We rent small automation cells to factories by the month. Our arms are moved, knocked and wrongly programmed more often than an owner's would be, and we need a six-axis industrial arm with a suction gripper.

1. Volume: 4,000 a year.
2. Carry 5 kg, gripper included, with its centre up to 150 mm ahead of the tool flange and 60 mm off its axis. Reach 704 mm from the base axis to the wrist centre.
3. Travel and top speed:
   - base ±170°, 350°/s
   - shoulder −60° to +140° from upright, 350°/s
   - elbow −70° to +180° against the upper arm, 400°/s
   - forearm roll ±190°, 450°/s
   - wrist bend ±120°, 450°/s
   - flange roll ±360°, 720°/s
4. Return to a taught point within ±0.03 mm.
5. Body at most 260 mm wide, gripper and hoses apart. At most 32 kg with gripper, and liftable by hoist.
6. Fit our stands (four M10 bolts on a 160 mm square) and tools to ISO 9409-1-31.5-4-M5.
7. Run from our 200 V servo controllers through one size 16B connector with two 15 mm cables. Stay put and keep position when power fails.
8. Offer 24 V, six inputs and switched air for two cylinders near the wrist, fed inside the arm.
9. The gripper lifts flat 1 kg plates, 300 mm long, on 0.6 bar of vacuum, and keeps hold if one vacuum line fails.
10. Work three shifts indoors at 5 to 40 °C, in dust, oil mist and splashes.
11. A full-speed run into any travel stop may damage only cheap parts that our workshop can change.
12. This is a middle-priced product: cost matters, but downtime matters more.
13. The maker is an aluminium foundry with a machine shop. Its boring head stops at 100 mm diameter, and assembly is by hand.

# The design

**What the load asks of each joint**

1. The worst case is the arm stretched level. The load's centre lies 80 + 150 mm ahead of the wrist axis and 60 mm aside, so 238 mm away. With 49 N the wrist bend (J5) carries 11.7 N m, plus about 0.5 for the wrist itself. Bent square to the forearm, the wrist loads the forearm roll (J4) just as much. The shoulder (J2) carries 49 N × (0.629 + 0.238) m = 42.5 N m of payload. The links roughly double that, to about 88 N m, an estimate until the castings are weighed.

2. I set J2 75 mm ahead of the base axis (J1). The links are 300 mm to the elbow (J3), then 75 up and 320 forward to the wrist. Reach is 75 + 300 + √(75² + 320²) = 704 mm. With J2 on the base axis, the links must grow by 75 mm, and the payload alone adds 49 × 0.075 = 3.7 N m to the hardest-worked joint.

**Precision without lost motion**

3. All six joints use strain wave reducers. A planetary gearbox with only 1 arcminute of play loses 0.2 mm at 704 mm, against the ±0.03 mm asked. The price is a chain of fine fits: each pilot that centres a cup set has 0.005 mm of play.

4. Continuous torque stays within two limits: what the reducer bears, and what the motor gives at an assumed 65% efficiency. For J2, J3 and J5 the first is the reducer's largest average torque: 140, 61 and 14 N m.

| Joint | Motor torque × belt × gear × 0.65 | Rated | Gravity asks |
|---|---|---|---|
| J1 | 1.6 × 1.6 × 50: 83 N m | 51 | none |
| J2 | 1.6 × 100: 104 | 100 | about 88 |
| J3 | 1.27 × 1.1 × 80: 73 | 55 | about 42 |
| J4 | 0.32 × 1.56 × 50: 16 | 16 | 12.2 |
| J5 | 0.32 × 80: 16.6 | 13.5 | 12.2 |
| J6 | 0.32 × 0.94 × 50: 9.8 | 7 | 2.9 |

**Where the motors hide**

5. The J2 motor lies on its own axis inside the upper arm's barrel. It is 112 mm long. Hung outside the turret's ears, which are 172 mm across, it makes the arm 284 mm wide. Inside, the covers end at 227 mm. Its 61.5 mm wave generator passes a 64 mm bore, so motor and generator come out through the left trunnion with the joint left whole.

6. J1 and J4 have motors beside the axis, belts and hollow reducers. A motor on the axis closes the way that the wiring needs.

7. The J3 motor lies across the upper arm and drives by belt. The elbow then keeps room for the J4 motor and the harness, and the upper arm's fork lets it fold right over.

8. The J5 and J6 motors lie across the forearm. A J6 motor in the wrist fails on length: it measures 84 mm, and the wrist has 80 from its centre to the flange. Instead a belt, a cross shaft and two mitre gears drive J6. J6 therefore turns slightly with J5, and the controller must correct for it.

9. J2, J3 and J5 each run on a crossed roller bearing on one side and a thin ball bearing on the other. The ball bearing at J2 is pressed into aluminium with 0.07 mm. That grip lasts for 0.07 / (116 × 10e-6) = 60 K above room temperature, and 9 K less for each 0.01 mm that the bore comes out too wide.

**Wires that survive turning**

10. The harness runs inside, where it cannot snag. Loose wires take twist only along an axis: 170° over 160 mm at J1 and 190° over 162 mm at J4, so at most 1,170° a metre there against the 2,500 they bear. The air hoses bear 630, so each lies in a coil, 730 mm free at J1 and 540 at J4. That leaves 350° a metre at most at these two joints. At J3 wires and hoses pass through the trunnion, with 250 mm between their ties; their life there is to be tested. Over 250 mm, 180° is 720° a metre, too much for the hoses, so these are tied untwisted at +55°, mid-travel: 125 / 0.25 = 500. Only about 50 mm lie along the axis, so the test must also show that the twist spreads round the bends. If it doesn't, the hoses take 125 / 0.05 = 2,500° a metre and the wires 180 / 0.05 = 3,600, both too much, and J3 needs a coil or a longer straight run. No wire crosses J5.

11. Each motor has a spring brake and an absolute encoder, and four AA cells in the base keep the count. Two valves and the tool socket are fixed to a plate on top of the forearm.

**Stops for careless users**

12. A mild steel pin in the turret meets a tooth on the base at ±170.8°. It bends at 12.96³/6 × 400 MPa = 145 N m, so the tooth, 23 mm below the pin's root, feels 6.3 kN. Bending it by 39° takes 145 × 0.68 = 99 J; at 55°, or 139 J, it slips over the tooth. With the arm stretched, the payload alone brings 5 × 0.942² × 6.11² / 2 = 83 J at full speed. The links and the driving motor add to that, so the sum must be worked out and the pin sized for it. A hardened pin passes more force to the castings.

13. J2, J3 and J5 have rubber pads just beyond their travel. They cushion a slow overrun or a sinking arm, and no more. J4 and J6 have software limits only.

**Keeping oil out**

14. Lip seals and sealed roller bearings close the joints. Most cast covers sit on 0.8 mm rubber. The upper arm's covers have screws up to 197 mm apart, so they get 1 mm closed-cell foam, which needs less force between screws. A port in the elbow serves a leak test.

**A gripper that must lose one line safely**

15. Four 30 mm cups hold 24 N each. Each vacuum line feeds one inner cup and the far outer one. If a line fails, the nearer remaining cup carries 9.8 × 122/166 = 7.2 N, a margin of 3.3. Cups of 20 mm hold 11 N, a margin of 1.5 where the trade asks 2. With both cups of one line on the same side, the plate's weight lies outside them and it tips.

16. All cups stand in one row, so a plate held off that row twists them. Under twice the plate's weight the nearer cup still presses on it with 24 − 14.4 = 9.6 N. Its lip, of 11.3 mm effective radius, then lifts at 9.6 × 11.3 / 2 = 54 N mm. Two cups bear 108 N mm, which is 19.6 N set 5.5 mm off the row, so plates must be taken within 5 mm of their middle. Plates that lie less surely need six cups in two rows, each line feeding a triangle round the centre. Whether 30 mm cups are large enough for fast moves and off-centre plates is to be tested.

**Making**

- Base, turret, upper arm, elbow, J4 housing, forearm and wrist: A356, gravity die cast with sand cores, T6. At 4,000 a year steel dies pay, and cores form the hollow links that pressure casting cannot. Walls are nominally 4.5 mm, draft 1.5° and machining stock 1.5 mm.
- Covers: A380, pressure die cast, 2.2 mm walls, 4° draft. They are open shells that need no core.
- Bores over 100 mm are milled by interpolation. The J2 trunnion has 0.08 mm of play in its bearing, filled with retaining compound, which takes up the error between the ears.
- Adapters, trunnions and driven pulleys: turned aluminium. Input covers, clamp rings and shafts: 42CrMo4, ground where they centre something.
- Motor plates, lids and brackets: laser-cut steel sheet. The motor plates have slots to tension the belts.
- Cable sleeves: moulded PA6. Gaskets and pads: die cut.
- Bought: motors, reducers, bearings, belts, mitre gears, seals, connectors, valves and cups. The four bolted roller bearings are drilled to order, which ties us to their maker.

**Assembly and service**

1. Press the wear ring onto the base; fit the J1 reducer, motor, belt, stop block and sleeve. Bolt the turret on through its top opening, and close that with its lid.
2. Slide the upper arm between the ears. Add the trunnion, adapter, bearing and cap, then the J2 motor from the left.
3. Fit the elbow with its bearing, then the J3 drive.
4. Build the J4 unit on the bench and bolt it on; add the forearm.
5. Build the J6 unit on the tool flange, screw it to the wrist, and fit the wrist with both its drives.
6. Thread, tie and plug in the harness; tie its air hoses at J3 with the elbow at +55°.
7. Grease, tension the belts, close the other lids and the covers, fit the gripper and master to the zero marks.

A new J4 belt means unplugging the forearm's leads and drawing them back. A new J1 belt must pass over the harness's lower end, so its contacts, board plugs and air hoses come off first. A new stop pin means drawing back the harness, taking off the upper arm and lifting the turret. The pin must come out with the turret in place; how is to be worked out.

**Check against the brief**

- Payload: not shown until the links are weighed; full-speed cycles are to be tested. At rest J5 has the least margin, 12.2 against 13.5 N m. J2 has about 88 against 100, half of it estimated; if it comes out over 100, the links must be lightened.
- Reach: met, 704 mm.
- Travel: met by the bare arm. Missed with the gripper fitted: its two outside hoses must come off before J1, J5 or J6 runs to its end, and its 290 mm plate can strike the forearm before 120° of wrist bend. Longer hoses, a rotary union at J6 and a spacer behind the plate are needed, all to be sized.
- Speed: to be tested. J2's generator turns at 350/6 × 100 = 5,833 rpm, 4% over the 5,600 listed for grease, which the reducer's maker must confirm. If not, will 336°/s do for the buyer? J5 uses its motor's full 6,000 rpm. J6's motor pulley has 17 teeth to the driven 16: with J5 at full speed in the unfavourable direction, J6 still reaches (6,375 − 75) / 50 × 6 = 756°/s, where equal pulleys give 711. That leaves 9.8 N m for the 7 rated.
- Repeatability: to be tested.
- Width: met, 227 mm. Mass: 28.2 kg estimated, to be weighed. Hoist: missed for now; an M6 thread on each ear takes a lifting bracket, which is still to be designed.
- Stand, tool flange and connector: met, with four 11 mm holes on a 160 mm square, four M5 threads on a 31.5 mm circle, and a 16B hood with two glands for 15 mm cable. The motors are for 200 V; whether the buyer's controllers read their encoders is still to be asked. A separate earth wire also runs from the base to the controller.
- Power failure: brakes and cells are provided; holding is to be tested.
- Tool services: provided; the air hoses' life at J3 is to be tested.
- Gripper: met at rest for a plate whose centre lies within 5 mm of the row of cups: 96 N of hold for 9.8 N of weight, and a margin of at least 2 with one line lost. A plate held farther off that row can tip. Fast moves are to be tested.
- Dust, mist, splashes and three-shift heat: to be tested.
- Crash: J1 to be tested once its pin is sized for the stretched arm, and missed in service, as its pin comes out only with the turret lifted; missed at J2, J3 and J5, whose pads cannot absorb a full-speed run. J4 has no stop, so an overrun there twists the harness. J6 has none either, but only the gripper's cheap outside hoses cross it. Steel stops that bend, sized from each joint's energy, must back the pads; J4 needs a trailing one for its 380°. Room for them is still to be found: the pads are 2 to 6 mm thick, and the castings meet right behind them.
- Cost: not costed. Downtime: not shown; repair times are to be worked out, and a quicker way found to the stop pin and the J1 and J4 belts.

The model that follows doesn't yet have the steel stops, the stop pin's final size and way out, the lifting bracket, the longer hoses, the rotary union or the spacer; all of these hold up its release.

design.py (build123d, millimetres) builds the pieces and their assembly, and ends with product, the parts list, where each made piece names the folder of its shop programs. Its other words: bodies: what moves as one, the first standing still; joins: how the copies of a body hold; joints: a tree, each at 0 in the pose drawn; couples: gears, screws, belts and cables; cables: drawn only; order: each copy with the way it comes from, and how far; show: about six seconds of the product at work; stands: false if it is held, hung or bolted down; mounted: what a wall, door or bench holds; edge: stands at a table's edge; carries: the load of its use; yearly: how many are made in a year; spec: the ratings, loads, sizes and flows of such a product; drives: what moves each axis; tools: tool points with their payload; harnesses: wires and cables with their ends, holds and runs, cut to length. Part 1 of 5:

FILE: design.py
"""Six-axis industrial arm, 5 kg payload and 704 mm reach, with a suction gripper.

Each link has its own frame: x forward, y to the robot's left, z up, with the upper arm upright and the forearm level.
"""
import math
from collections import defaultdict
from contextlib import contextmanager
from functools import cache
from typing import NamedTuple

from build123d import *


# ---------------------------------------------------------------- axes
SHOULDER_X, SHOULDER_Z, ARM_LENGTH, ELBOW_RISE, FORE_LENGTH, WRIST_LENGTH = 75, 330, 300, 75, 320, 80
POSE = {"J1": -50, "J2": 46, "J3": -11, "J4": 0, "J5": -33, "J6": -50}  # J3 counts against the upper arm
RANGE = {"J1": (-170, 170), "J2": (-60, 140), "J3": (-70, 180), "J4": (-190, 190), "J5": (-120, 120), "J6": (-360, 360)}
CENTRE, J2_AT, J3_AT, J4_AT, J5_AT = (0, 0), (SHOULDER_X, SHOULDER_Z), (0, ARM_LENGTH), (0, ELBOW_RISE), (FORE_LENGTH, 0)

# ---------------------------------------------------------------- shop sizes
WALL, DRAFT, STOCK = 4.5, 1.5, 1.5  # gravity die castings
COVER_WALL, COVER_DRAFT, COVER_STOCK = 2.2, 4, 0.5  # pressure die castings
RUBBER_SHEET, GASKET = 0.8, 0.65  # gaskets of the cast covers: as cut, and as squeezed
FOAM_SHEET, LID_GAP = 1, 0.7  # the same for sheet lids and plates
REBATE = 4  # a plate that is earthed lies metal to metal, with its foam in a rebate of this width round the window
THIN, SHEET, PLATE = 1.52, 3.04, 4.76  # stock gauges
LEAD_IN, BREAK = 0.5, 0.3  # chamfers; the open rims of the castings' milled faces are broken likewise, and the outside plates and lids are tumbled
PLAY, WIDE_PLAY = 0.04, 0.08  # what a pilot is under its bore, up to 80 across and above
SLIDE, END_FLOAT = 0.02, 0.3  # play of a fit that is slid together by hand; axial room beside a second bearing
SNUG = 0.005  # play of each fit that centres a member of a strain wave set: four in a row give the 0.02 run-out that its maker allows
GRIP, BEARING_GRIP = 0.02, 0.01  # interference of dowels, and of small bearings
WARM_GRIP = {"J2": 0.07, "J3": 0.04, "J5": 0.03}  # of the support bearings (clearance C4): their aluminium seats grip up to about 80 C
MARK_DEPTH = 0.8  # zero marks
PITCH = {3: 0.5, 4: 0.7, 5: 0.8, 6: 1, 10: 1.5, 16: 1.5}
CLEAR = {3: 3.4, 4: 4.5, 5: 5.5, 6: 6.6, 10: 11}
CAP_HEAD = {3: (5.5, 2.5), 4: (7, 3), 5: (8.5, 4), 6: (10, 5), 10: (16, 8)}  # ISO 4762: head, key


# ---------------------------------------------------------------- bought drive units
class Motor(NamedTuple):
    square: float
    stator: float
    brake: float
    encoder: float
    pilot: float
    pcd: float
    screw: int
    flange: float
    shaft: float
    reach: float
    belt: float  # middle of the belt, from the flange
    rear: bool = False  # its sockets are in its back, not in its side
    shoulder: float = 0  # from the flange to a shoulder on its shaft, whose end is then tapped

    @property
    def length(self):
        return self.stator + self.brake + self.encoder

    @property
    def neck(self):
        """The shaft's diameter where it leaves the flange."""
        return self.shaft + 2 if self.shoulder else self.shaft


class HollowUnit(NamedTuple):
    od: float
    flange: float
    pcd: float
    screw: int
    body: float
    depth: float
    out_z: float
    in_z: float
    bore: float
    shaft: float
    out_d: float
    out_pcd: float
    in_d: float
    in_pcd: float

    @property
    def dowel(self):
        return polar(self.out_pcd, 1, 180 / UNIT_SCREWS)


class CupSet(NamedTuple):
    od: float
    width: float
    pcd: float
    count: int
    screw: int
    cup: float  # length of the flexspline beyond the circular spline
    pitch_d: float
    boss: float
    boss_t: float
    bore: float
    boss_pcd: float
    boss_count: int
    boss_screw: int
    hub: float
    hub_l: float
    shaft: float


class RollerRing(NamedTuple):
    bore: float
    race: float
    od: float
    width: float
    pcd: float
    count: int
    start: float = 0

    @property
    def recess(self):
        """The diameter on which the outer ring centres the J2 cap, or the J6 spline housing."""
        return self.race + 3

    @property
    def floor(self):
        return self.width - RING_RECESS


class Belt(NamedTuple):
    driver: int
    driven: int
    teeth: int
    width: float


MOTOR_500 = Motor(60, 62, 28, 22, 50, 70, 4, 7, 14, 25, 18)
MOTOR_J2 = MOTOR_500._replace(reach=32.5, rear=True, shoulder=17)
MOTOR_400 = MOTOR_500._replace(stator=56, belt=19, rear=True)
MOTOR_100 = Motor(40, 36, 22, 26, 30, 46, 3, 5, 8, 18, 14)
END_SCREW, END_RELIEF, END_THREAD = 5, 4, 15  # the thread in a shaft's end, and the depths at which it begins and ends
UNIT_25 = HollowUnit(115, 9, 102, 4, 90, 27.5, 21, -33.5, 29, 35, 76, 57, 42, 35.5)
UNIT_17 = HollowUnit(84, 7, 74, 3, 64, 28.5, 24, -35.5, 19, 24, 54, 40, 32, 25.5)
UNIT_SCREWS, PULLEY_SCREWS, SLEEVE_FLANGE = 12, 6, 2
OUTPUT_PROUD, OUTPUT_PILOT = 5, 4  # how far a unit's output stands out of its housing, and how far it enters the link
DOWEL_L, DOWEL_OUT = 10, 3  # the dowel that clocks the link enters after the pilot
CUP_25 = CupSet(85, 10, 75, 12, 4, 21.8, 63.5, 40, 5, 20, 30, 8, 6, 26, 6, 14)
CUP_20 = CupSet(70, 7.5, 62, 12, 3, 21.3, 50.8, 32, 4, 16, 24, 8, 5, 21, 6, 8)
CUP_14 = CupSet(50, 6, 44, 6, 3, 18.5, 35.6, 23, 3, 11, 17, 6, 4, 15, 4, 6)
RING_J2 = RollerRing(66, 95, 120, 15, 112, 12)
RING_J3 = RollerRing(53, 72, 90, 14, 83, 12)
RING_J5 = RollerRing(37, 53, 70, 14, 63, 6, 30)
RING_J6 = RollerRing(37, 53, 70, 12, 62, 8, 22.5)
RING_STEP = 0.5  # each ring stands proud on the side where it is bolted
RING_RECESS, RING_COLLAR = 3, 2.5  # pilots that are ground with the raceways: a recess, and at J2 a collar round the circular spline
CENTRING = {"J3": 56, "J5": 39, "J6": 41}  # the inner ring's recess: it takes a ring that is pushed through the fork's ear, or the tool flange
FACE_RING, FACE_GAP = 1, 0.8  # O-rings between faces: section, and as squeezed
BEARINGS = {"684": (4, 9, 4), "686": (6, 13, 5), "698": (8, 19, 6), "J2": (100, 116, 8), "J3": (50, 65, 7), "J5": (40, 52, 7)}
SEALS = {"J1": (140, 160, 7), "J2": (104, 116, 4), "J3": (54, 65, 4), "J4": (64, 82, 5), "J5": (40, 48, 4), "J3 input": (8, 15, 3), "Wrist input": (6, 10, 2)}
BELT_PITCH, BELT_LAND, BELT_BACK, BELT_TOOTH = 5, 0.42, 0.58, 1.2  # T5
BELT_J1, BELT_J3, BELT_J4, BELT_J5, BELT_J6 = Belt(20, 32, 46, 10), Belt(20, 22, 89, 10), Belt(16, 25, 40, 6), Belt(16, 16, 70, 6), Belt(17, 16, 52, 6)
GROOVE_WIDTH, GROOVE_DEPTH, GROOVE_ANGLE = 3, 1.3, 50  # DIN 7721
PULLEY_RECESS, FLAT = 1.5, 0.5
MITRE_TEETH, MITRE_MODULE, MITRE_NOSE, MITRE_BACK, MITRE_HUB, MITRE_SCREW = 20, 1, 7, 20, 16, 16


def pitch_radius(teeth):
    return teeth * BELT_PITCH / (2 * math.pi)


def centres(belt):
    """Distance between the pulleys at which the belt is taut."""
    step, free = pitch_radius(belt.driven) - pitch_radius(belt.driver), (belt.teeth - (belt.driver + belt.driven) / 2) * BELT_PITCH
    return round((free + math.sqrt(free ** 2 - 8 * step ** 2)) / 4, 2)


def polar(pcd, count, start=0, at=CENTRE):
    turns = [math.radians(start + 360 * k / count) for k in range(count)]
    return tuple((at[0] + pcd / 2 * math.cos(t), at[1] + pcd / 2 * math.sin(t)) for t in turns)


def grid(us, vs):
    return tuple((u, v) for u in us for v in vs)


def box_rim(u0, u1, v0, v1, r):
    """A rim is a list of circles (u, v, radius), anticlockwise, joined by their tangents; a negative radius is a hollow."""
    return ((u0 + r, v0 + r, r), (u1 - r, v0 + r, r), (u1 - r, v1 - r, r), (u0 + r, v1 - r, r))


class Cover(NamedTuple):
    rim: tuple
    height: float
    edge: float
    crown: tuple  # middle, direction of the long axis, radius across, radius along
    screw: int
    inset: float
    seat: float
    near: tuple  # the screws stand on the rim, next to these points
    sheet: float = RUBBER_SHEET  # its gasket, as cut


# ---------------------------------------------------------------- base
FOOT, FOOT_T, FOOT_R, FOOT_SEAT = 190, 16, 12, 15
FOOT_BOLTS = grid((-80, 80), (-80, 80))
FOOT_DOWELS = grid((86,), (-58, 58))
BASE_R0, BASE_R1, BASE_H, DECK_Z, J1_SEAT = 92.5, 88, 171, 170.5, 179
J1_MARK = grid((BASE_R1 - 4, BASE_R1 + 3), (0,))
BOX_X, BOX_HALF, BOX_H = 115, 66, 140
BOX_WINDOW_SIDE = ((36, 29, 8), (52, 76, -8), (41, 94, 8), (41, 113, 8))  # narrow below, where the gasket passes inside the socket's screws
BOX_WINDOW = (*BOX_WINDOW_SIDE, *((-u, v, r) for u, v, r in reversed(BOX_WINDOW_SIDE)))
BASE_EARTH, BASE_EARTH_X, BOTTOM_EARTH = (-40, 112), 106, (-62, -28)
BOX_PLATE = box_rim(-63, 63, 6, 136, 5)
BOX_SCREWS = grid((-57, 57), (13, 76, 129))
SOCKET_Z, SOCKET_FLANGE, SOCKET_H, HOOD_L, GLAND_Y, CABLE_D = 52, 5, 24, 50, 20, 15  # size 16B heavy-duty connector
SOCKET_CUTOUT = box_rim(-41, 41, SOCKET_Z - 17.5, SOCKET_Z + 17.5, 3)
SOCKET_SCREWS = grid((-51.5, 51.5), (SOCKET_Z - 16, SOCKET_Z + 16))
AIR_PORTS, AIR_PORT_D, EARTH_AT = grid((-20, 20), (108,)), 16, (44, 98)
ARM_HOSE = (3.2, 2)  # the two air lines inside the arm: outside and bore
BOX_TOP_THREADS = grid((-92,), (-31, 31))  # for the transport bracket
BATTERY_X, BATTERY_Z, BATTERY_WALL = 95.5, 72, 10.5
BATTERY_BAY = box_rim(-40, 40, 22, BATTERY_Z + 37, 6)  # cores out the pad behind its wall
BATTERY_WINDOW = box_rim(-32, 32, BATTERY_Z - 32, BATTERY_Z + 32, 4)
BATTERY_LID = box_rim(-43, 43, BATTERY_Z - 38, BATTERY_Z + 38, 6)
BATTERY_SCREWS = grid((-37.5, 37.5), (BATTERY_Z - 26, BATTERY_Z + 26))
BOTTOM_D, BOTTOM_Z, BOTTOM_SCREWS = 181, 7, polar(168, 6)
J1_MOTOR_AT, J1_MOTOR_Z = (0, centres(BELT_J1)), 122
J1_PLATE_SLOTS = grid((-46, 46), (-13, 1))  # from the motor's axis
HOLDER_FLANGE = box_rim(-43, 43, BATTERY_Z - 48, BATTERY_Z + 38, 6)
HOLDER_SCREWS = grid((-26, 26), (BATTERY_Z - 43,))
WEAR_RING_BORE, WEAR_RING_H, WEAR_RING_GRIP = 136, 7.5, 0.08  # the J1 seal's track
STOP_IN, STOP_OUT, STOP_H, STOP_FOOT, STOP_SEAT = 58, 69.5, 16, 7, 2  # J1 stop block: radii and heights
STOP_TURN, STOP_ARC, STOP_TOOTH_ARC, STOP_DOWEL = 90, 64, 7, (5, 16)
STOP_SCREWS, STOP_DOWELS = (tuple(polar(pcd, 1, turn)[0] for turn in turns) for pcd, turns in ((127, (-31, -20, 20, 31)), (125, (-10, 10))))
STOP_PAD, TURRET_PAD, SHOULDER_PAD, FORK_PAD, LUG_PAD = (12, 24, 2), (24, 80, 2), (24, 12, 4), (16, 80, 6), (18, 16, 4)  # length, width, thickness
BOARD, BOARD_AT, BOARD_LIFT, BOARD_PITCH = (84, 44, 1.6), (0, -44), 8, 12.6
BOARD_HOLES = grid((-38, 38), (-18, 18))
BOARD_SOCKETS = {**{joint: ((k - 2.5) * BOARD_PITCH, 6) for k, joint in enumerate(RANGE)}, "J7": (-7, -10), "J8": (24.5, 18)}

# ---------------------------------------------------------------- turret
TURRET_CONE = ((88, 172), (87, 180), (75, 228), (56, 238))  # radius, height
TURRET_RIM = ((-54, 211, 11), (62, 201, 11), (*J2_AT, 75), (-43, 256, 22))
TURRET_SEAM, TURRET_GAP, TURRET_TOP = 86, 58, 262
TURRET_SLOPE = ((41, TURRET_TOP), (125, 192))  # clears the upper arm at full forward swing
TURRET_CROTCH = ((-90, TURRET_TOP - 24), (-60, TURRET_TOP), *TURRET_SLOPE, (200, 192), (200, 450), (-90, 450))
TURRET_FLOOR, TURRET_FLOOR_T = J1_SEAT + UNIT_25.out_z, 7
TURRET_COLLAR = 92  # under the floor, round the reducer's output
PIN_D, PIN_AT, PIN_TIP, PIN_ROOT, PIN_TOP = 13, (0, -65), 187, 218, 252  # J1 stop pin, in the right ear
PIN_BOSS, PIN_BOSS_Y, PIN_SCREW_Z = box_rim(-15, 15, PIN_ROOT - STOCK, 262, 4), 78, 244
PIN_RIB = ((2, 249, 11), (29, 283, 11))  # feeds the pin's boss from the bearing's
PIN_WAY = box_rim(-27, 27, -74, -55, 6)  # the slot in the floor in which the pin bends
TURRET_ROOM = ((-53, 216, 8), (66, 216, 8), (75.5, 219, 4), (35, 248, 8), (-52, 248, 8))
TURRET_BAY, TURRET_BAY_ARC = ((50, 214, 6), (65, 214, 6), (63.5, 219.5, 6), (50, 226, 6)), 90  # keeps the wall even where the cone stands out at the rear
TURRET_WINDOW = ((-34, 223, 12), (14, 223, 12), (-2, 242, 12), (-32, 242, 12))
TURRET_LID, TURRET_HATCH, LID_SEAT = box_rim(-46, 38, -44, 44, 8), 66, TURRET_TOP - 1
TURRET_EARTH = (58, 228)
TURRET_LID_SCREWS = grid((-38, 30), (-36, 36))
EAR_THREADS, EAR_PAD_Z = grid((SHOULDER_X,), (-76, 76)), 407  # a pad on top of each ear, for the lifting bracket
TURRET_COVER = Cover(TURRET_RIM, 27, 7, ((38, 288), 57, 900, 4000), 4, 6.5, 17.5,
                     ((46, 393), (4, 347), (-56, 254), (-58, 206), (66, 196), (106, 257), (141, 337), (108, 390)))

# ---------------------------------------------------------------- upper arm
EAR_R = 52
ARM_RIM = ((*CENTRE, 68), (132, 108, -80), (*J3_AT, EAR_R))
ARM_SEAM, BARREL_HALF, ARM_GAP, ARM_POCKET = 72, 56, 50.5, 56
ARM_STEP = ((43, 104, 10), (43, 140, 10), (-54, 140, 10), (-54, 97, 10))  # where the side covers begin
ARM_RELIEF = ((39, 171), (56, 122))  # clears the forearm's covers at any J4
ARM_SCALLOP = ((64, 76), (76, 88), (76, 125), (64, 125))  # radius, length: turned about J4 at J3's stop, it clears the covers' corners at the ears' edges
ARM_CROTCH = ((-90, 144), (-28, 171), *ARM_RELIEF, (90, 122), (90, 400), (-90, 400))
ARM_WINDOW = box_rim(-22, 36, 102, 158, 11)  # over the J3 motor's sockets
HARNESS_WINDOW = box_rim(-56, -28, 102, 144, 10)  # the harness is tied to the bar between the two
ARM_EARTH, ARM_PAD_Y = (-28, 200), 60
ARM_COVER = Cover(((42, 104, 10), (*J3_AT, EAR_R), (-53, 97, 10)), 26, 7, ((-2, 170), 90, 280, 2600), 4, 6.5, 9.5,
                  ((-58, 92), (47, 98), (-56, 156), (50, 170), (0, 350)), FOAM_SHEET)
STRAP_Z, STRAP, STRAP_HOSES = 258, (4.8, 1.2), grid((-27, -20), (-98.5,))  # ties the outside hoses to the right ear
J2_FLANGE_Y, J2_SPLINE_Y, J2_TRUNNION_Y, EAR_BORE = 59, 68, 66, 104
ADAPTER_D, ADAPTER_PILOT, ADAPTER_SCREWS = 102, 84, polar(93, 12, 15)
ADAPTER_BORE, ADAPTER_RECESS, J2_FLANGE_SCREWS = 64, 80, polar(72, 4, 15)  # the wave generator passes the bore
J2_MOTOR_Y, J2_RING_Y = J2_SPLINE_Y - MOTOR_J2.shoulder, J2_SPLINE_Y + CUP_25.width
J3_MOTOR_AT, J3_MOTOR_Y = (0, ARM_LENGTH - centres(BELT_J3)), 62
J3_PLATE_SLOTS = grid((-38, 38), (-12, 12))
J3_RING_Y, J3_TRUNNION_Y, J3_TRUNNION_PCD = 49, 57, 64
J3_FLOOR = J3_RING_Y - RING_J3.width
J3_SPLINE_Y = J3_FLOOR + CUP_20.cup

# ---------------------------------------------------------------- elbow
ELBOW_HALF, ELBOW_EDGE, ELBOW_FRONT, ELBOW_CHIN, ELBOW_TOP, ELBOW_BACK = 47, 6, 60, -13, 122, 73
ELBOW_RIM = ((5, -4, 51.5), (64.5, ELBOW_CHIN - 7, -7), (90, ELBOW_CHIN + 12, 12), (90, ELBOW_TOP - 12, 12), (46, ELBOW_TOP - 24, 24),
             (20 - ELBOW_BACK, 50, 20), (12 - ELBOW_BACK, -22, 12))
HATCH_ANGLE, HATCH_LEVEL = 20, 52  # the rear cover's face
ELBOW_HATCH = box_rim(-49, -8, -29, 25, 6)
HATCH_PAD = box_rim(-64, 32, -52, 52, 16)  # backs that face as far as it is milled
ELBOW_COVER = Cover(box_rim(-56, -2, -44, 44, 8), 8, 3, ((-29, 0), 90, 900, 3000), 3, 5.5, 4, grid((-47, -13), (-44, 44)))
ELBOW_COVER_THREADS, ELBOW_BACK_THREADS = grid((-24,), (-9, 9)), grid((-36, 36), (4,))  # for the user's brackets
ELBOW_PLUG = (-14, 66)  # a screw in the right side closes the port for the leak test
ELBOW_BAR_X = ELBOW_BACK + 1.5
ELBOW_BAR = box_rim(-ELBOW_BAR_X - 1, 4 - ELBOW_BACK, -2, 10, 1.5)  # across the back, through the two threads
ELBOW_RIB = ((-20, 70, 2.5), (-30, 76.5, 2.5))  # from the screw up to the edge
ROOF_ANGLE, ROOF_LEVEL = 28, 88  # the lid's face
ROOF_RIM, ROOF_WINDOW, ROOF_SCREWS = box_rim(-20, 80, -42, 42, 6), box_rim(-12, 72, -30.5, 30.5, 8), grid((-10, 30, 70), (-38, 38))
LEDGE_X, LEDGE_Y, LEDGE_Z, ELBOW_EARTH = (-32, 14), 3, 56, (5, -14)  # under the lid: it carries the J4 tie and the earth screw
J4_FACE, J4_SEAT = 82, 76
J4_MARK = grid((0,), (45, 50))
J4_SCREWS, J4_DOWELS = grid((-38, 38), (-3, 112)), ((-38, 101), (38, 8))
J4_MOTOR_Y, J4_MOTOR_X = -4, 23
J4_MOTOR_AT = (J4_MOTOR_Y, ELBOW_RISE - math.sqrt(centres(BELT_J4) ** 2 - J4_MOTOR_Y ** 2))
J4_PLATE_SLOTS = grid((-11, 11), (-25,))
J3_STOP, LUG_Y, LUG_Z, LUG_REACH = -71, 72, (27, 52), 56.5  # the lug on the J4 housing's left meets the arm's ear this far below J3

# ---------------------------------------------------------------- forearm
FORE_ROOT, FORE_SEAM, FORE_GAP, FORE_POCKET, FORE_BOSS = 83, 48, 35.8, 39.5, 33
FORE_RIM = ((60, -39, 8), (*J5_AT, 40), (60, 39, 8))
FORE_CROTCH = ((241, 60), (262, 25), (262, -25), (241, -60), (400, -60), (400, 60))
FORE_FLOOR, FORE_FLOOR_T = J4_SEAT + UNIT_17.out_z, 7.5
FORE_COVER = Cover(((93, -38, 8), (*J5_AT, 40), (93, 38, 8)), 14, 4, ((225, 0), 0, 500, 12000), 3, 5, 7.5,
                   (*grid((94, 202, 264, 304), (-44, 44)), (344, -28), (344, 28), (360, 0)))
J4_SEAL_X = 92.5  # the seal's shoulder
FORE_PAD, FORE_PAD_Z, FORE_CEILING = (104, 218, 38), 48, 40.5  # carries the service plate
SERVICE_RIM, SERVICE_WINDOW, SERVICE_T = box_rim(116, 216, -36.5, 36.5, 6), box_rim(125, 207, -25, 25, 5), 6
SERVICE_SCREWS, SERVICE_EARTH = grid((122, 166, 210), (-32.5, 32.5)), (166, 16)
TOOL_SOCKET_AT, VALVE_AT, VALVE = (190, 14), (182, -12), (44, 22, 17)
VALVE_SCREWS, VALVE_PORTS = grid((-17, 17), (0,)), grid((-6, 6), (-5.5, 5.5))
FORE_MOTOR_Y, FORE_PLATE_SLOTS, FORE_EARTH = 40.5, grid((-14.5, 14.5), (-27, 27)), (145, -29)
J5_MOTOR_AT, J6_MOTOR_AT = (FORE_LENGTH - centres(BELT_J5), 0), (FORE_LENGTH - centres(BELT_J6), 0)
J5_RING_Y, J5_SUPPORT_Y, ACCESS_CAP = 31.5, 37, (47, 4)
J5_FLOOR = J5_RING_Y - RING_J5.width
J5_SPLINE_Y = J5_FLOOR + CUP_14.cup

# ---------------------------------------------------------------- wrist and gripper
WRIST_R, WRIST_LEFT, WRIST_RIGHT, NOSE_R, NOSE_X0, NOSE_X1 = 39, 25, 30.5, 35, 42.5, 52.5
GEAR_BORE, CROSS_SCREWS, COLLAR = 22, polar(31, 4, 45), 1
WRIST_PLUG_Z = 36  # seat of the mitre gears' grease plug
J6_SPLINE_X, J6_FLANGE_T = 45.5, 2
J6_SPIGOT, J6_SPIGOT_X, J6_RING_X = 54, J6_SPLINE_X - J6_FLANGE_T, 56  # the spline housing, between the wrist and the roller bearing
J6_CUP_X, J6_OUTPUT_X = J6_SPLINE_X + CUP_14.width, J6_RING_X + RING_J6.width
TOOL_SPIGOT, TOOL_SPIGOT_H, TOOL_RECESS, TOOL_RECESS_H, TOOL_PIN = 40, 6, 20, 3, 5  # ISO 9409-1-31.5-4-M5
TOOL_SCREWS, TOOL_PIN_AT = polar(31.5, 4, 45), polar(31.5, 1)
GRIPPER = box_rim(-145, 145, -60, 60, 14)
GRIPPER_WINDOWS = tuple(box_rim(u, u + 96, v, v + 34, 8) for u in (-132, 36) for v in (-49, 15))
GRIPPER_BORE = 12  # for the pilot
STEMS, STEM_D, STEM_UP, STEM_DOWN, STEM_BODY, STEM_PORT = (-122, -44, 44, 122), 10, 18, 32, 14, 18

# ---------------------------------------------------------------- cable brackets
BRACKET_W, BRACKET_FOOT, BRACKET_H, BRACKET_HOLES = 24, 15, 22, grid((-7, 7), (10,))
FORE_BRACKET_H, CLINCH_HOLE = 51, 4.2
J2_POST, J2_POST_PITCH = 110, MOTOR_J2.pcd / math.sqrt(2)  # two posts stand on the J2 adapter, in place of two of the motor's screws
BARREL_BRACKET_H, BARREL_FOOT, BARREL_HOLES = 17, box_rim(-30, 30, 9, 23, 3), grid((-J2_POST_PITCH / 2, J2_POST_PITCH / 2), (17,))
BRACKET_SLOT = (14, 4, 6)  # the tie's slot: length, width, distance from the top
BASE_BRACKET, TURRET_BRACKET, ARM_BRACKET = ((-42, -7), 180), ((24, 263), 227), ((7, 196), 270)  # place, turn
ELBOW_BRACKET, LEDGE_BRACKET, FORE_BRACKET = ((-50, 36), 270), ((-18, -4.5), 180), ((143, 6), 0)


# ================================================================ sketches and machined features
class View(NamedTuple):
    """A side of a piece: points are (u, v) in the plane, levels count outward from the piece's origin."""
    plane: Plane
    sign: int

    @property
    def way(self):
        return self.plane.z_dir * self.sign

    def level(self, h):
        return self.plane.offset(self.sign * h)

    def point(self, at, h):
        return self.plane.from_local_coords((at[0], at[1], self.sign * h))

    def place(self, at, h, turn=0):
        """Sets a piece there with its z outward, its x turned from u toward v."""
        along = self.plane.x_dir * math.cos(math.radians(turn)) + self.plane.y_dir * math.sin(math.radians(turn))
        return Plane(self.point(at, h), along, self.way).location


TOP, BOTTOM, RIGHT, LEFT, FRONT, REAR = (View(plane, sign) for plane in (Plane.XY, Plane.XZ, Plane.YZ) for sign in (1, -1))
HATCH = View(Plane(Rot(0, HATCH_ANGLE, 0) * Rot(180, 0, 0)), 1)
ROOF = View(Plane(Rot(0, -ROOF_ANGLE, 0)), 1)
UP = (Align.CENTER, Align.CENTER, Align.MIN)
OVER = Rot(180, 0, 0)


def tangents(rim, grow=0):
    """Start, middle and end of each arc of a rim."""
    normals = [math.atan2(b[1] - a[1], b[0] - a[0]) - math.acos((a[2] - b[2]) / math.dist(a[:2], b[:2])) for a, b in zip(rim, rim[1:] + rim[:1])]
    arcs = []
    for (u, v, r), come, go in zip(rim, normals[-1:] + normals[:-1], normals):
        sweep = (go - come) % math.tau if r > 0 else -((come - go) % math.tau)
        arcs.append([(u + (r + grow) * math.cos(come + f * sweep), v + (r + grow) * math.sin(come + f * sweep)) for f in (0, 0.5, 1)])
    return arcs


def outline(rim, grow=0):
    arcs = tangents(rim, grow)
    return Face(Wire([e for a, b in zip(arcs, arcs[1:] + arcs[:1]) for e in (Edge.make_three_point_arc(*a), Edge.make_line(a[2], b[0]))]))


def polygon(points):
    return Face(Wire.make_polygon(points))


def disc(d, at=CENTRE):
    return Pos(*at) * Face(Wire.make_circle(d / 2))


def shifted(points, at, turn=0):
    c, s = math.cos(math.radians(turn)), math.sin(math.radians(turn))
    return tuple((at[0] + u * c - v * s, at[1] + u * s + v * c, *rest) for u, v, *rest in points)


def lean(height, angle=DRAFT):
    return height * math.tan(math.radians(angle))


def pad(view, faces, start, end, taper=0, mode=Mode.ADD):
    """Extrudes faces from one level of a view to another, narrowing by the taper."""
    way = view.way * math.copysign(1, end - start)
    laid = [view.level(start) * f for f in (faces if isinstance(faces, list) else [faces])]
    return extrude([f if f.normal_at().dot(way) > 0 else -f for f in laid], abs(end - start), taper=taper, mode=mode)


def slab(rim, half, grow=0, mode=Mode.ADD):
    """A link's body across y: it has the rim at both sides, and draft from the parting in the middle."""
    return extrude(Plane.XZ * outline(rim, grow + lean(half)), half, both=True, taper=DRAFT, mode=mode)


def broken(profile, size=BREAK):
    """An anticlockwise (radius, z) profile with a chamfer on each square outside corner."""
    points = []
    for a, b, c in zip(profile[-1:] + profile[:-1], profile, profile[1:] + profile[:1]):
        come, go = Vector(b) - Vector(a), Vector(c) - Vector(b)
        if b[0] > 0 and come.normalized().cross(go.normalized()).Z > 0.99 and min(come.length, go.length) > 2.4 * size:
            points += [tuple(Vector(b) - come.normalized() * size)[:2], tuple(Vector(b) + go.normalized() * size)[:2]]
        else:
            points.append(b)
    return points


def turned(profile, at=Location(), mode=Mode.ADD):
    """Revolves a (radius, z) profile."""
    return revolve(at * (Plane.XZ * polygon(profile)), Axis.Z.located(at), mode=mode)


def at_level(edges, view, h):
    return [e for e in edges if all(abs((e @ t).dot(view.way) - h) < 1e-3 for t in (0, 0.4, 1))]


def at_sides(edges, half):
    return at_level(edges, RIGHT, half) + at_level(edges, LEFT, half)


class Flat(NamedTuple):
    """A face milled down to a level inside a rim; with a band, only so far in from the rim is there metal. An island is left standing."""
    name: str
    view: View
    rim: tuple
    top: float
    level: float
    band: float = 0
    island: tuple = ()

    def solids(self):
        face = Face(outline(self.rim).outer_wire(), [outline(self.island).outer_wire()] if self.island else [])
        return [Solid.extrude(self.view.level(self.level) * face, self.view.way * (self.top - self.level))]


class Bore(NamedTuple):
    """A round pocket or bore, opened from the cored size; a fit has a lead-in, an island is left as a spigot."""
    name: str
    view: View
    at: tuple
    d: float
    top: float
    level: float
    cored: float = 0
    fit: bool = False
    island: float = 0

    def solids(self):
        r, inner = self.d / 2, self.island / 2
        mouth = [(r, self.top - LEAD_IN), (r + LEAD_IN, self.top)] if self.fit else [(r, self.top)]
        spigot = [(inner - LEAD_IN, self.top), (inner, self.top - LEAD_IN)] if inner else [(0, self.top)]
        return [self.view.place(self.at, 0, 17) * Solid.revolve(Plane.XZ * polygon([(inner, self.level), (r, self.level), *mouth, *spigot]), 360, Axis.Z)]


class BackFace(NamedTuple):
    """A seat on the far side of a wall, cut through its bore."""
    name: str
    view: View
    at: tuple
    d: float
    level: float
    bore: float
    width: float = 4

    def solids(self):
        return [self.view.place(self.at, self.level - self.width) * Solid.make_cylinder(self.d / 2, self.width)]


class Holes(NamedTuple):
    """A pattern of holes: "drill", "tap" (depth is the thread's), "ream" or "spot" (flat-bottomed)."""
    name: str
    view: View
    points: tuple
    d: float
    top: float
    depth: float
    kind: str = "drill"
    flat: bool = False  # drilled with a flat point

    @property
    def drill(self):
        """Diameter and full depth of the drilled hole."""
        if self.kind == "tap":
            return round(self.d - PITCH[self.d], 2), self.depth + (1.55 if self.flat else 2) * PITCH[self.d]
        return (round(self.d - 0.2, 1), self.depth + 0.6) if self.kind == "ream" else (self.d, self.depth)

    def solids(self):
        (d, deep), r = self.drill, self.d / 2
        point = 0 if self.kind == "spot" or self.flat else 0.3 * d
        step = [(d / 2, -self.depth), (r, -self.depth)] if d != self.d else []
        hole = Solid.revolve(Plane.XZ * polygon([(0, -deep - point), (d / 2, -deep), *step, (r, 0), (0, 0)]), 360, Axis.Z)
        return [self.view.place(at, self.top) * hole for at in self.points]


class Mark(NamedTuple):
    """A zero mark: a V-groove from a to b, cut in the set-up of the joint's own faces where it can be. A joint is at 0 when its two marks are in line."""
    name: str
    view: View
    a: tuple
    b: tuple
    top: float

    @property
    def level(self):
        return self.top - MARK_DEPTH

    def solids(self):
        way, high = Vector(self.b) - Vector(self.a), 2 * MARK_DEPTH
        at = self.view.place(self.a, self.level, math.degrees(math.atan2(way.Y, way.X)))
        groove = Solid.extrude(Plane.YZ * polygon([(0, 0), (high, high), (-high, high)]), (way.length, 0, 0))
        end = Solid.revolve(Plane.YZ * polygon([(0, 0), (high, high), (0, high)]), 180, Axis.Z)
        return [at * groove.fuse(end, Pos(way.length, 0) * Rot(0, 0, 180) * end)]


def machine(cuts):
    """Takes the machined features off the part that is being built."""
    for cut in cuts:
        add(cut.solids(), clean=False, mode=Mode.SUBTRACT)


def bracket_holes(bracket):
    return shifted(BRACKET_HOLES, *bracket)


def bracket_seat(bracket, grow=0):
    return shifted(box_rim(-BRACKET_W / 2 - 2 - grow, BRACKET_W / 2 + 2 + grow, -2 - grow, BRACKET_FOOT + 2 + grow, 5 + grow), *bracket)


# ================================================================ covers
@cache
def rim_screws(cover):
    """Each screw's place, and the way from it out through the rim."""
    line, edge = outline(cover.rim, -cover.inset).outer_wire(), outline(cover.rim).outer_wire()
    spots = [line.closest_points(Vector(p))[0] for p in cover.near]
    return [((round(s.X, 1), round(s.Y, 1)), (edge.closest_points(s)[0] - s).normalized()) for s in spots]


def cover_screws(cover):
    return tuple(at for at, _ in rim_screws(cover))


def lugs(cover, r, flare=0):
    """A tongue of that radius from the rim in to each screw."""
    return [outline(((*at, r), (at[0] + 14 * out.X, at[1] + 14 * out.Y, r + flare))) for at, out in rim_screws(cover)]


@cache
def opening(cover, width=WALL):
    """What a rim of that width and its screw bosses leave open."""
    return (outline(cover.rim, -width) - lugs(cover, cover.screw / 2 + 3.4, 4)).face()


def dome(cover, inset, start):
    """The crowned body of a cover, or of its inside."""
    (at, turn, across, along), top, reach = cover.crown, cover.height - inset, 220
    with BuildPart() as body:
        pad(TOP, outline(cover.rim, -inset - lean(start, COVER_DRAFT)), start, top + 1, COVER_DRAFT)
        spine = Pos(*at, top - across) * Rot(0, 0, turn)
        with BuildSketch(Plane(spine)):
            with BuildLine():
                end = across - reach ** 2 / (2 * along)
                ThreePointArc((-reach, end), (0, across), (reach, end))
                Polyline((reach, end), (reach, 0), (-reach, 0), (-reach, end))
            make_face()
        revolve(axis=Axis.X.located(spine), revolution_arc=180, mode=Mode.INTERSECT)
        fillet(body.faces().sort_by(Axis.Z)[-1].edges(), max(cover.edge - inset, 1))
    return body.part


@cache
def cover_skin(cover):
    with BuildPart() as skin:
        add(dome(cover, 0, -COVER_STOCK))
        notch = CAP_HEAD[cover.screw][0] / 2 + 0.5 + lean(cover.height - cover.seat, 3)
        pad(TOP, lugs(cover, notch, 1), cover.height, cover.seat, 3, Mode.SUBTRACT)
    return skin.part


@cache
def cover_room(cover):
    with BuildPart() as room:
        add(dome(cover, COVER_WALL, -2))
        boss = CAP_HEAD[cover.screw][0] / 2 + 2 + lean(cover.height, 2.5)
        pad(TOP, lugs(cover, boss, 3), cover.height, -3, 2.5, Mode.SUBTRACT)
        if cover is ELBOW_COVER:
            pad(TOP, outline(tuple((*at, 6) for at in ELBOW_COVER_THREADS)), cover.height, 2.5, 5, Mode.SUBTRACT)
        pad(TOP, [disc(CLEAR[cover.screw] + 2 * lean(cover.seat + 2, 2), at) for at in cover_screws(cover)], -2, cover.seat, 2)  # cored holes
    return room.part


@cache
def make_cover(cover):
    with BuildPart() as shell:
        add(cover_skin(cover))
        add(cover_room(cover), mode=Mode.SUBTRACT)
        split(bisect_by=Plane.XY)  # the gasket face
    return shell.part


def other_hand(part):
    with BuildPart() as left:
        add(part)
        mirror(about=Plane.XY, mode=Mode.REPLACE)
    return left.part


def make_turret_cover_right():
    return make_cover(TURRET_COVER)


def make_turret_cover_left():
    return other_hand(make_cover(TURRET_COVER))


def make_arm_cover_right():
    return make_cover(ARM_COVER)


def make_arm_cover_left():
    return other_hand(make_cover(ARM_COVER))


def make_forearm_cover():
    return make_cover(FORE_COVER)


ELBOW_COVER_CUTS = [Holes("bracket threads", BOTTOM, ELBOW_COVER_THREADS, 4, -2.5, 7.5, "tap")]


def make_elbow_cover():
    with BuildPart() as cover:
        add(make_cover(ELBOW_COVER))
        machine(ELBOW_COVER_CUTS)
    return cover.part


def make_gasket(cover):
    with BuildPart() as gasket:
        with BuildSketch():
            add(outline(cover.rim))
            add(opening(cover), mode=Mode.SUBTRACT)
            with Locations(*cover_screws(cover)):
                Circle(CLEAR[cover.screw] / 2, mode=Mode.SUBTRACT)
        extrude(amount=cover.sheet)
    return gasket.part


def grown(rim, by):
    return tuple((u, v, r + by) for u, v, r in rim)


def rebate(view, window, level):
    return Flat("gasket rebate", view, grown(window, REBATE), level, level - LID_GAP, REBATE + 1)


def output_seat(view, unit, floor, cored):
    """Centres a link on a hollow unit's output, and clocks it."""
    return [Bore("output pilot", view, CENTRE, unit.out_d + SLIDE, OUTPUT_PILOT - floor, -floor, cored, True),
            Bore("sleeve recess", view, CENTRE, unit.out_pcd - 8, -floor, -floor - SLEEVE_FLANGE, cored),
            Holes("output screw holes", view, polar(unit.out_pcd, UNIT_SCREWS), CLEAR[unit.screw], -floor, 9),
            Holes("dowel hole", view, unit.dowel, unit.screw - GRIP, -floor, 9, "ream")]


def cover_seat(view, cover, seam, depth, beyond=3, band=16):
    return [Flat("gasket face", view, grown(cover.rim, beyond), seam + STOCK + 0.5, seam, band),
            Holes("cover threads", view, cover_screws(cover), cover.screw, seam, depth, "tap")]


# ================================================================ castings: the skin that the die forms, the room that the core forms, the cuts
@cache
def base_skin():
    with BuildPart() as skin:
        top = J1_SEAT + STOCK
        turned([(0, -STOCK), (BASE_R0, -STOCK), (BASE_R1, BASE_H + STOCK), (73, BASE_H + STOCK), (72, top), (0, top)])
        pad(TOP, outline(box_rim(-BOX_X - 5, -20, -BOX_HALF - 3, BOX_HALF + 3, 8)), -STOCK, BOX_H, DRAFT)  # connector box
        pad(TOP, outline(box_rim(20, BATTERY_X + 5, -48, 48, 8)), -STOCK, BATTERY_Z + 42, DRAFT)  # battery pad
        for h in (BOX_H, BATTERY_Z + 42):
            fillet([e for e in at_level(skin.edges(), TOP, h) if e.geom_type == GeomType.LINE or e.length < 20], 3)
        pad(TOP, outline(box_rim(-FOOT / 2, FOOT / 2, -FOOT / 2, FOOT / 2, FOOT_R)), -STOCK, FOOT_T, DRAFT)
    return skin.part


@cache
def base_room():
    with BuildPart() as room:
        r0, r1 = BASE_R0 - WALL, BASE_R1 - WALL
        turned([(0, -STOCK - 1), (r0, -STOCK - 1), (r1, BASE_H - 10), (r1 - 4, BASE_H - 6), (68, BASE_H - 6), (62, DECK_Z), (43, DECK_Z), (42.5, J1_SEAT + STOCK), (0, J1_SEAT + STOCK)])
        pad(TOP, outline(box_rim(6 - BOX_X, -20, WALL - BOX_HALF - 3, BOX_HALF + 3 - WALL, 12)), BOTTOM_Z + 4, BOX_H - WALL, DRAFT)
        lugs = [outline(((u, J1_MOTOR_AT[1] + v, 6.2), (u, 85, 6.2))) for u, v in J1_PLATE_SLOTS[::2]]
        pad(TOP, lugs, J1_MOTOR_Z + PLATE + 11, J1_MOTOR_Z + PLATE - STOCK, 2, Mode.SUBTRACT)
        pad(TOP, [outline(((u, v, 5.5), (1.15 * u, 1.15 * v, 9))) for u, v in BOTTOM_SCREWS], -STOCK - 2, BOTTOM_Z + 10, 0, Mode.SUBTRACT)
        pad(REAR, [outline(((u, v, 5.5), (1.3 * u, v, 8))) for u, v in BOX_SCREWS], BOX_X - 13, BOX_X, mode=Mode.SUBTRACT)
        pad(TOP, [disc(9, at) for at in BOX_TOP_THREADS], BOX_H, BOX_H - 7.5, mode=Mode.SUBTRACT)
        pad(REAR, outline(BOX_WINDOW), 95, BOX_X + 25)
        pad(REAR, outline(((*BASE_EARTH, 6), (BASE_EARTH[0], BOX_H - 3, 2))), BASE_EARTH_X - 8, BASE_EARTH_X + STOCK, mode=Mode.SUBTRACT)  # earth lug, on a tapered rib
        pad(FRONT, outline(BATTERY_BAY), 70, BATTERY_X - BATTERY_WALL)
        pad(FRONT, outline(BATTERY_WINDOW), 70, BATTERY_X + 25)
    return room.part


BASE_CUTS = [
    Flat("mounting face", BOTTOM, box_rim(-BOX_X - 12, FOOT / 2 + 10, -FOOT / 2 - 8, FOOT / 2 + 8, 26), STOCK, 0),
    Bore("bottom plate recess", BOTTOM, CENTRE, BOTTOM_D + 1, 0, -BOTTOM_Z - LID_GAP, 154),
    Holes("bottom plate threads", BOTTOM, BOTTOM_SCREWS, 3, -BOTTOM_Z - LID_GAP, 6, "tap"),
    Holes("bolt holes", BOTTOM, FOOT_BOLTS, CLEAR[10], 0, FOOT_T + 1),
    Holes("locating holes", BOTTOM, FOOT_DOWELS, 6, 0, 9, "ream"),
    Holes("motor plate seats", BOTTOM, shifted(J1_PLATE_SLOTS, J1_MOTOR_AT), 21, STOCK - J1_MOTOR_Z - PLATE, STOCK, "spot"),
    Holes("motor plate threads", BOTTOM, shifted(J1_PLATE_SLOTS, J1_MOTOR_AT), 5, -J1_MOTOR_Z - PLATE, 13, "tap"),
    Holes("bolt seats", TOP, FOOT_BOLTS, 21, FOOT_T, FOOT_T - FOOT_SEAT, "spot"),
    Holes("transport threads", TOP, BOX_TOP_THREADS, 5, BOX_H, 9.3, "tap"),
    Bore("reducer seat", TOP, CENTRE, 150, J1_SEAT + STOCK, J1_SEAT, 82),
    Bore("wear ring seat", TOP, CENTRE, 182, J1_SEAT, BASE_H, island=WEAR_RING_BORE + WEAR_RING_GRIP),
    Bore("reducer bore", TOP, CENTRE, UNIT_25.body, J1_SEAT, DECK_Z - 1, 84, True),
    Holes("reducer threads", TOP, polar(UNIT_25.pcd, UNIT_SCREWS), 4, J1_SEAT, 12, "tap"),
    Holes("stop threads", TOP, shifted(STOP_SCREWS, CENTRE, STOP_TURN), 5, J1_SEAT, 15, "tap"),
    Holes("stop dowel holes", TOP, shifted(STOP_DOWELS, CENTRE, STOP_TURN), STOP_DOWEL[0] - GRIP, J1_SEAT, 14, "ream"),
    Mark("J1 zero mark", TOP, *J1_MARK, BASE_H),
    Flat("connector face", REAR, box_rim(-BOX_HALF - 12, BOX_HALF + 12, -12, BOX_H + 10, 26), BOX_X + 5.5, BOX_X),
    Holes("connector plate threads", REAR, BOX_SCREWS, 4, BOX_X, 8, "tap"),
    rebate(REAR, BOX_WINDOW, BOX_X),
    Holes("reliefs for the socket screws", REAR, SOCKET_SCREWS, 5, BOX_X, 1, "spot"),
    Holes("earth seat", REAR, (BASE_EARTH,), 16, BASE_EARTH_X + 2, 2, "spot"),
    Holes("earth thread", REAR, (BASE_EARTH,), 4, BASE_EARTH_X, 9.5, "tap"),
    Flat("battery face", FRONT, box_rim(-60, 60, -12, BATTERY_Z + 52, 26), BATTERY_X + 5.5, BATTERY_X),
    Holes("battery lid and holder threads", FRONT, BATTERY_SCREWS + HOLDER_SCREWS, 3, BATTERY_X, 7.5, "tap"),
]


def cast(skin, room, cuts):
    with BuildPart() as casting:
        add(skin)
        add(room, mode=Mode.SUBTRACT)
        machine(cuts)
    return casting.part


def make_base():
    return cast(base_skin(), base_room(), BASE_CUTS)


def fork_gap(floor, half, mode=Mode.SUBTRACT):
    return extrude(Plane.XZ * polygon(floor), half, both=True, mode=mode)


def fork(rim, seam, gap, edge, crotch):
    """A drafted link whose end is slotted from the crotch outward, with rounded edges on its ears."""
    with BuildPart() as ears:
        slab(rim, seam + STOCK)
        extrude(Plane.XZ * outline(rim, 5), gap, both=True, mode=Mode.SUBTRACT)
        fillet(at_sides(ears.edges(), gap), edge)
    with BuildPart() as link:
        slab(rim, seam + STOCK)
        extrude(Plane.XZ * polygon(crotch), seam + 5, both=True, mode=Mode.SUBTRACT)
        add(ears.part)
    return link.part


@cache
def turret_skin():
    with BuildPart() as cone:
        turned([(0, BASE_H + 1 - STOCK), (TURRET_CONE[0][0], BASE_H + 1 - STOCK), *TURRET_CONE[1:], (0, TURRET_CONE[-1][1])])
        fillet(at_level(cone.edges(), TOP, TURRET_CONE[2][1]), 10)
        fillet(at_level(cone.edges(), TOP, TURRET_CONE[1][1]), 40)
    with BuildPart() as ear_pads:
        tongue = ((-5, -12, 3), (5, -12, 3), (*CENTRE, 7))
        pad(TOP, [outline(shifted(tongue, at, turn)) for at, turn in zip(EAR_THREADS, (180, 0))], EAR_PAD_Z - 4, EAR_PAD_Z + 3, 5)
        slab(box_rim(0, 150, 300, EAR_PAD_Z + 1, 1), TURRET_SEAM, mode=Mode.INTERSECT)
    with BuildPart() as skin:
        add(fork(TURRET_RIM, TURRET_SEAM, TURRET_GAP, 4, TURRET_CROTCH))
        add([cone.part, ear_pads.part])
    return skin.part

@cache
def turret_room():
    with BuildPart() as room:
        extrude(Plane.XZ * outline(TURRET_ROOM), TURRET_GAP, both=True)
        fillet(at_sides(room.edges(), TURRET_GAP), 3)
        revolve(Rot(0, 0, 180 - TURRET_BAY_ARC / 2) * (Plane.XZ * outline(TURRET_BAY)), Axis.Z, TURRET_BAY_ARC)
        for view in (RIGHT, LEFT):
            pad(view, (opening(TURRET_COVER) & outline(box_rim(-99, 199, TURRET_FLOOR + 5, 450, 5))).face(), TURRET_GAP + 5, TURRET_SEAM + 20)
        pad(RIGHT, disc(RING_J2.od + 26, J2_AT), TURRET_GAP + 1, TURRET_SEAM + STOCK, mode=Mode.SUBTRACT)  # bearing boss
        pad(LEFT, disc(RING_J2.od + 3, J2_AT), TURRET_GAP + 1, J2_TRUNNION_Y + STOCK, mode=Mode.SUBTRACT)  # trunnion boss
        pad(LEFT, [outline(bracket_seat(TURRET_BRACKET)), disc(12, TURRET_EARTH)], TURRET_GAP + 1, J2_TRUNNION_Y + 3 + STOCK, mode=Mode.SUBTRACT)
        pad(TOP, outline(((*EAR_THREADS[1], 6), (SHOULDER_X, TURRET_GAP, 7))), EAR_PAD_Z - 13, EAR_PAD_Z, mode=Mode.SUBTRACT)
        pad(RIGHT, outline(PIN_BOSS), TURRET_GAP - 5, PIN_BOSS_Y, mode=Mode.SUBTRACT)
        pad(RIGHT, outline(PIN_RIB), TURRET_GAP + 1, PIN_BOSS_Y, mode=Mode.SUBTRACT)
        pad(TOP, outline(PIN_WAY), TURRET_FLOOR - 4, PIN_ROOT - STOCK)
        pad(LEFT, outline(TURRET_WINDOW), 0, TURRET_SEAM + 10)
        pad(RIGHT, disc(EAR_BORE - 4, J2_AT), -TURRET_SEAM - 10, TURRET_SEAM + 10)
        pad(RIGHT, disc(RING_J2.od - 4, J2_AT), J2_RING_Y + 2, TURRET_SEAM + 10)
        floor, hatch, collar, low = TURRET_FLOOR - 2, TURRET_HATCH / 2 - 2, TURRET_COLLAR / 2, TURRET_FLOOR - OUTPUT_PILOT - STOCK
        turned([(0, 150), (78, 150), (78, 184), (73, floor + 1), (collar + 2, floor + 1), (collar, low), (collar - 9, low), (collar - 10, floor), (12, floor), (12, floor + 14),
                (hatch, floor + 14), (hatch, TURRET_TOP + 12), (0, TURRET_TOP + 12)])
    return room.part


TURRET_CUTS = [
    Bore("skirt face", BOTTOM, CENTRE, 182, -BASE_H + STOCK, -BASE_H - 1, 150),
    Bore("seal seat", BOTTOM, CENTRE, SEALS["J1"][1], -BASE_H - 1, -J1_SEAT, 154, True),
    Bore("collar face", BOTTOM, CENTRE, TURRET_COLLAR + 6, OUTPUT_PILOT + STOCK - TURRET_FLOOR, OUTPUT_PILOT - TURRET_FLOOR, 70),
    *output_seat(BOTTOM, UNIT_25, TURRET_FLOOR, 22),
    Bore("cable bore", BOTTOM, CENTRE, 32, -TURRET_FLOOR - SLEEVE_FLANGE, -TURRET_FLOOR - 9, 22),
    Holes("stop pin face", BOTTOM, (PIN_AT,), PIN_D + 3, STOCK - PIN_ROOT, STOCK, "spot"),
    Holes("stop pin seat", BOTTOM, (PIN_AT,), PIN_D, -PIN_ROOT, PIN_TOP - PIN_ROOT + 0.5, "ream"),
    Mark("J1 zero mark", BOTTOM, *J1_MARK, -BASE_H - 1),
    Flat("lid seat", TOP, box_rim(-90, 70, -50, 50, 26), TURRET_TOP + 0.5, LID_SEAT),
    Bore("hatch and screw seat", TOP, CENTRE, TURRET_HATCH, TURRET_TOP, TURRET_TOP - 8, 60),
    Bore("screw seat", TOP, CENTRE, TURRET_HATCH - 1, TURRET_FLOOR + 9, TURRET_FLOOR + TURRET_FLOOR_T, 30),
    Holes("lid threads", TOP, TURRET_LID_SCREWS, 4, LID_SEAT, 8, "tap"),
    *(Bore("ear pad", TOP, at, 36, EAR_PAD_Z + 2, EAR_PAD_Z) for at in EAR_THREADS),
    Holes("lifting threads", TOP, EAR_THREADS, 6, EAR_PAD_Z, 8, "tap"),
    Mark("J2 zero mark", TOP, *grid((SHOULDER_X,), (-TURRET_GAP, -TURRET_GAP - 11)), EAR_PAD_Z),
    *cover_seat(RIGHT, TURRET_COVER, TURRET_SEAM, 9, band=27),
    Bore("boss face", RIGHT, J2_AT, RING_J2.od + 30, TURRET_SEAM + STOCK, TURRET_SEAM, RING_J2.od - 6),
    Bore("bearing seat", RIGHT, J2_AT, RING_J2.od, TURRET_SEAM, J2_RING_Y + RING_STEP, EAR_BORE - 6, True),
    Bore("adapter passage", RIGHT, J2_AT, EAR_BORE, J2_RING_Y + RING_STEP, TURRET_GAP - 1, EAR_BORE - 6),
    Holes("bearing threads", RIGHT, polar(RING_J2.pcd, RING_J2.count, 0, J2_AT), 4, J2_RING_Y + RING_STEP, 12.5, "tap"),
    Holes("stop pin set screw thread", RIGHT, ((PIN_AT[0], PIN_SCREW_Z),), 4, PIN_BOSS_Y, 9, "tap"),
    *cover_seat(LEFT, TURRET_COVER, TURRET_SEAM, 9, band=27),
    Bore("trunnion face", LEFT, J2_AT, RING_J2.od + 4, J2_TRUNNION_Y + 2, J2_TRUNNION_Y, EAR_BORE - 6),
    Bore("trunnion bore", LEFT, J2_AT, EAR_BORE, J2_TRUNNION_Y, TURRET_GAP - 1, EAR_BORE - 6, True),
    Holes("trunnion threads", LEFT, polar(RING_J2.pcd, 6, 0, J2_AT), 4, J2_TRUNNION_Y, 9.5, "tap"),
    Flat("bracket seat", LEFT, bracket_seat(TURRET_BRACKET, 3), J2_TRUNNION_Y + 5, J2_TRUNNION_Y + 3),
    Holes("bracket threads", LEFT, bracket_holes(TURRET_BRACKET), 3, J2_TRUNNION_Y + 3, 6, "tap"),
    Holes("earth seat", LEFT, (TURRET_EARTH,), 16, J2_TRUNNION_Y + 5, 2, "spot"),
    Holes("earth thread", LEFT, (TURRET_EARTH,), 4, J2_TRUNNION_Y + 3, 7, "tap"),
]


def make_turret():
    return cast(turret_skin(), turret_room(), TURRET_CUTS)


J4_AT_STOP = Pos(0, 0, ARM_LENGTH) * Rot(0, -J3_STOP, 0) * FRONT.place(J4_AT, 0, 90)


@cache
def upper_arm_skin():
    with BuildPart() as skin:
        add(fork(ARM_RIM, ARM_SEAM, ARM_GAP, 4, ARM_CROTCH))
        for view in (RIGHT, LEFT):  # the barrel is narrower, to lie between the turret's ears
            pad(view, (outline(box_rim(-90, 90, -90, 115, 5)) - outline(ARM_STEP)).face(), ARM_SEAM + 2, BARREL_HALF + 1.1, DRAFT, Mode.SUBTRACT)
        pad(RIGHT, disc(RING_J3.race, J3_AT), ARM_GAP + 1, J3_RING_Y - 1)  # seat of the J3 bearing
        turned(ARM_SCALLOP, J4_AT_STOP, Mode.SUBTRACT)
    return skin.part


J3_PLATE = ((-25, -25, 6.5), (25, -25, 6.5), (38, -13, 7), (38, 13, 7), (25, 25, 6.5), (-25, 25, 6.5), (-38, 13, 7), (-38, -13, 7))


@cache
def upper_arm_room():
    with BuildPart() as room:
        slab(ARM_RIM, ARM_GAP, 0.5 - WALL)
        fillet(at_sides(room.edges(), ARM_GAP), 3)
        for wall in ((0, -5), (-3.5, -5)):
            fork_gap(shifted(ARM_CROTCH, wall), ARM_SEAM)
        pad(RIGHT, disc(ADAPTER_D + 4), BARREL_HALF - 10, BARREL_HALF, mode=Mode.SUBTRACT)  # adapter boss
        pad(LEFT, disc(BEARINGS["J2"][1] + 16), BARREL_HALF - 15, BARREL_HALF, mode=Mode.SUBTRACT)  # bearing boss
        for view in (RIGHT, LEFT):
            pad(view, opening(ARM_COVER), ARM_POCKET, ARM_SEAM + 20)
            pad(view, disc(CUP_20.od + 7, J3_AT), ARM_POCKET - 1, J3_TRUNNION_Y + STOCK, mode=Mode.SUBTRACT)
        turned(shifted(ARM_SCALLOP, (WALL, -2)), J4_AT_STOP, Mode.SUBTRACT)  # keeps the wall behind the scallops
        pad(RIGHT, outline(shifted(J3_PLATE, J3_MOTOR_AT), -0.5), ARM_POCKET - 1, J3_MOTOR_Y + STOCK, mode=Mode.SUBTRACT)
        pad(LEFT, [outline(bracket_seat(ARM_BRACKET)), disc(12, ARM_EARTH)], ARM_POCKET - 1, ARM_PAD_Y + STOCK, mode=Mode.SUBTRACT)
        pad(RIGHT, outline(shifted(box_rim(-33.8, 31.5, -32, 32, 5), J3_MOTOR_AT)), 40, ARM_SEAM)  # the motor's way in
        pad(LEFT, [outline(ARM_WINDOW), outline(HARNESS_WINDOW)], 40, ARM_SEAM)
        pad(RIGHT, disc(ADAPTER_PILOT - 4), 0, ARM_SEAM + 20)
        pad(LEFT, disc(BEARINGS["J2"][1] - 9), 0, ARM_SEAM + 20)
        pad(RIGHT, disc(SEALS["J3"][0] - 4, J3_AT), -ARM_SEAM, ARM_SEAM)
    return room.part


J3_TRUNNION_BORE = Bore("trunnion bore", LEFT, J3_AT, SEALS["J3"][0], J3_TRUNNION_Y, ARM_GAP - 1, 48, True)
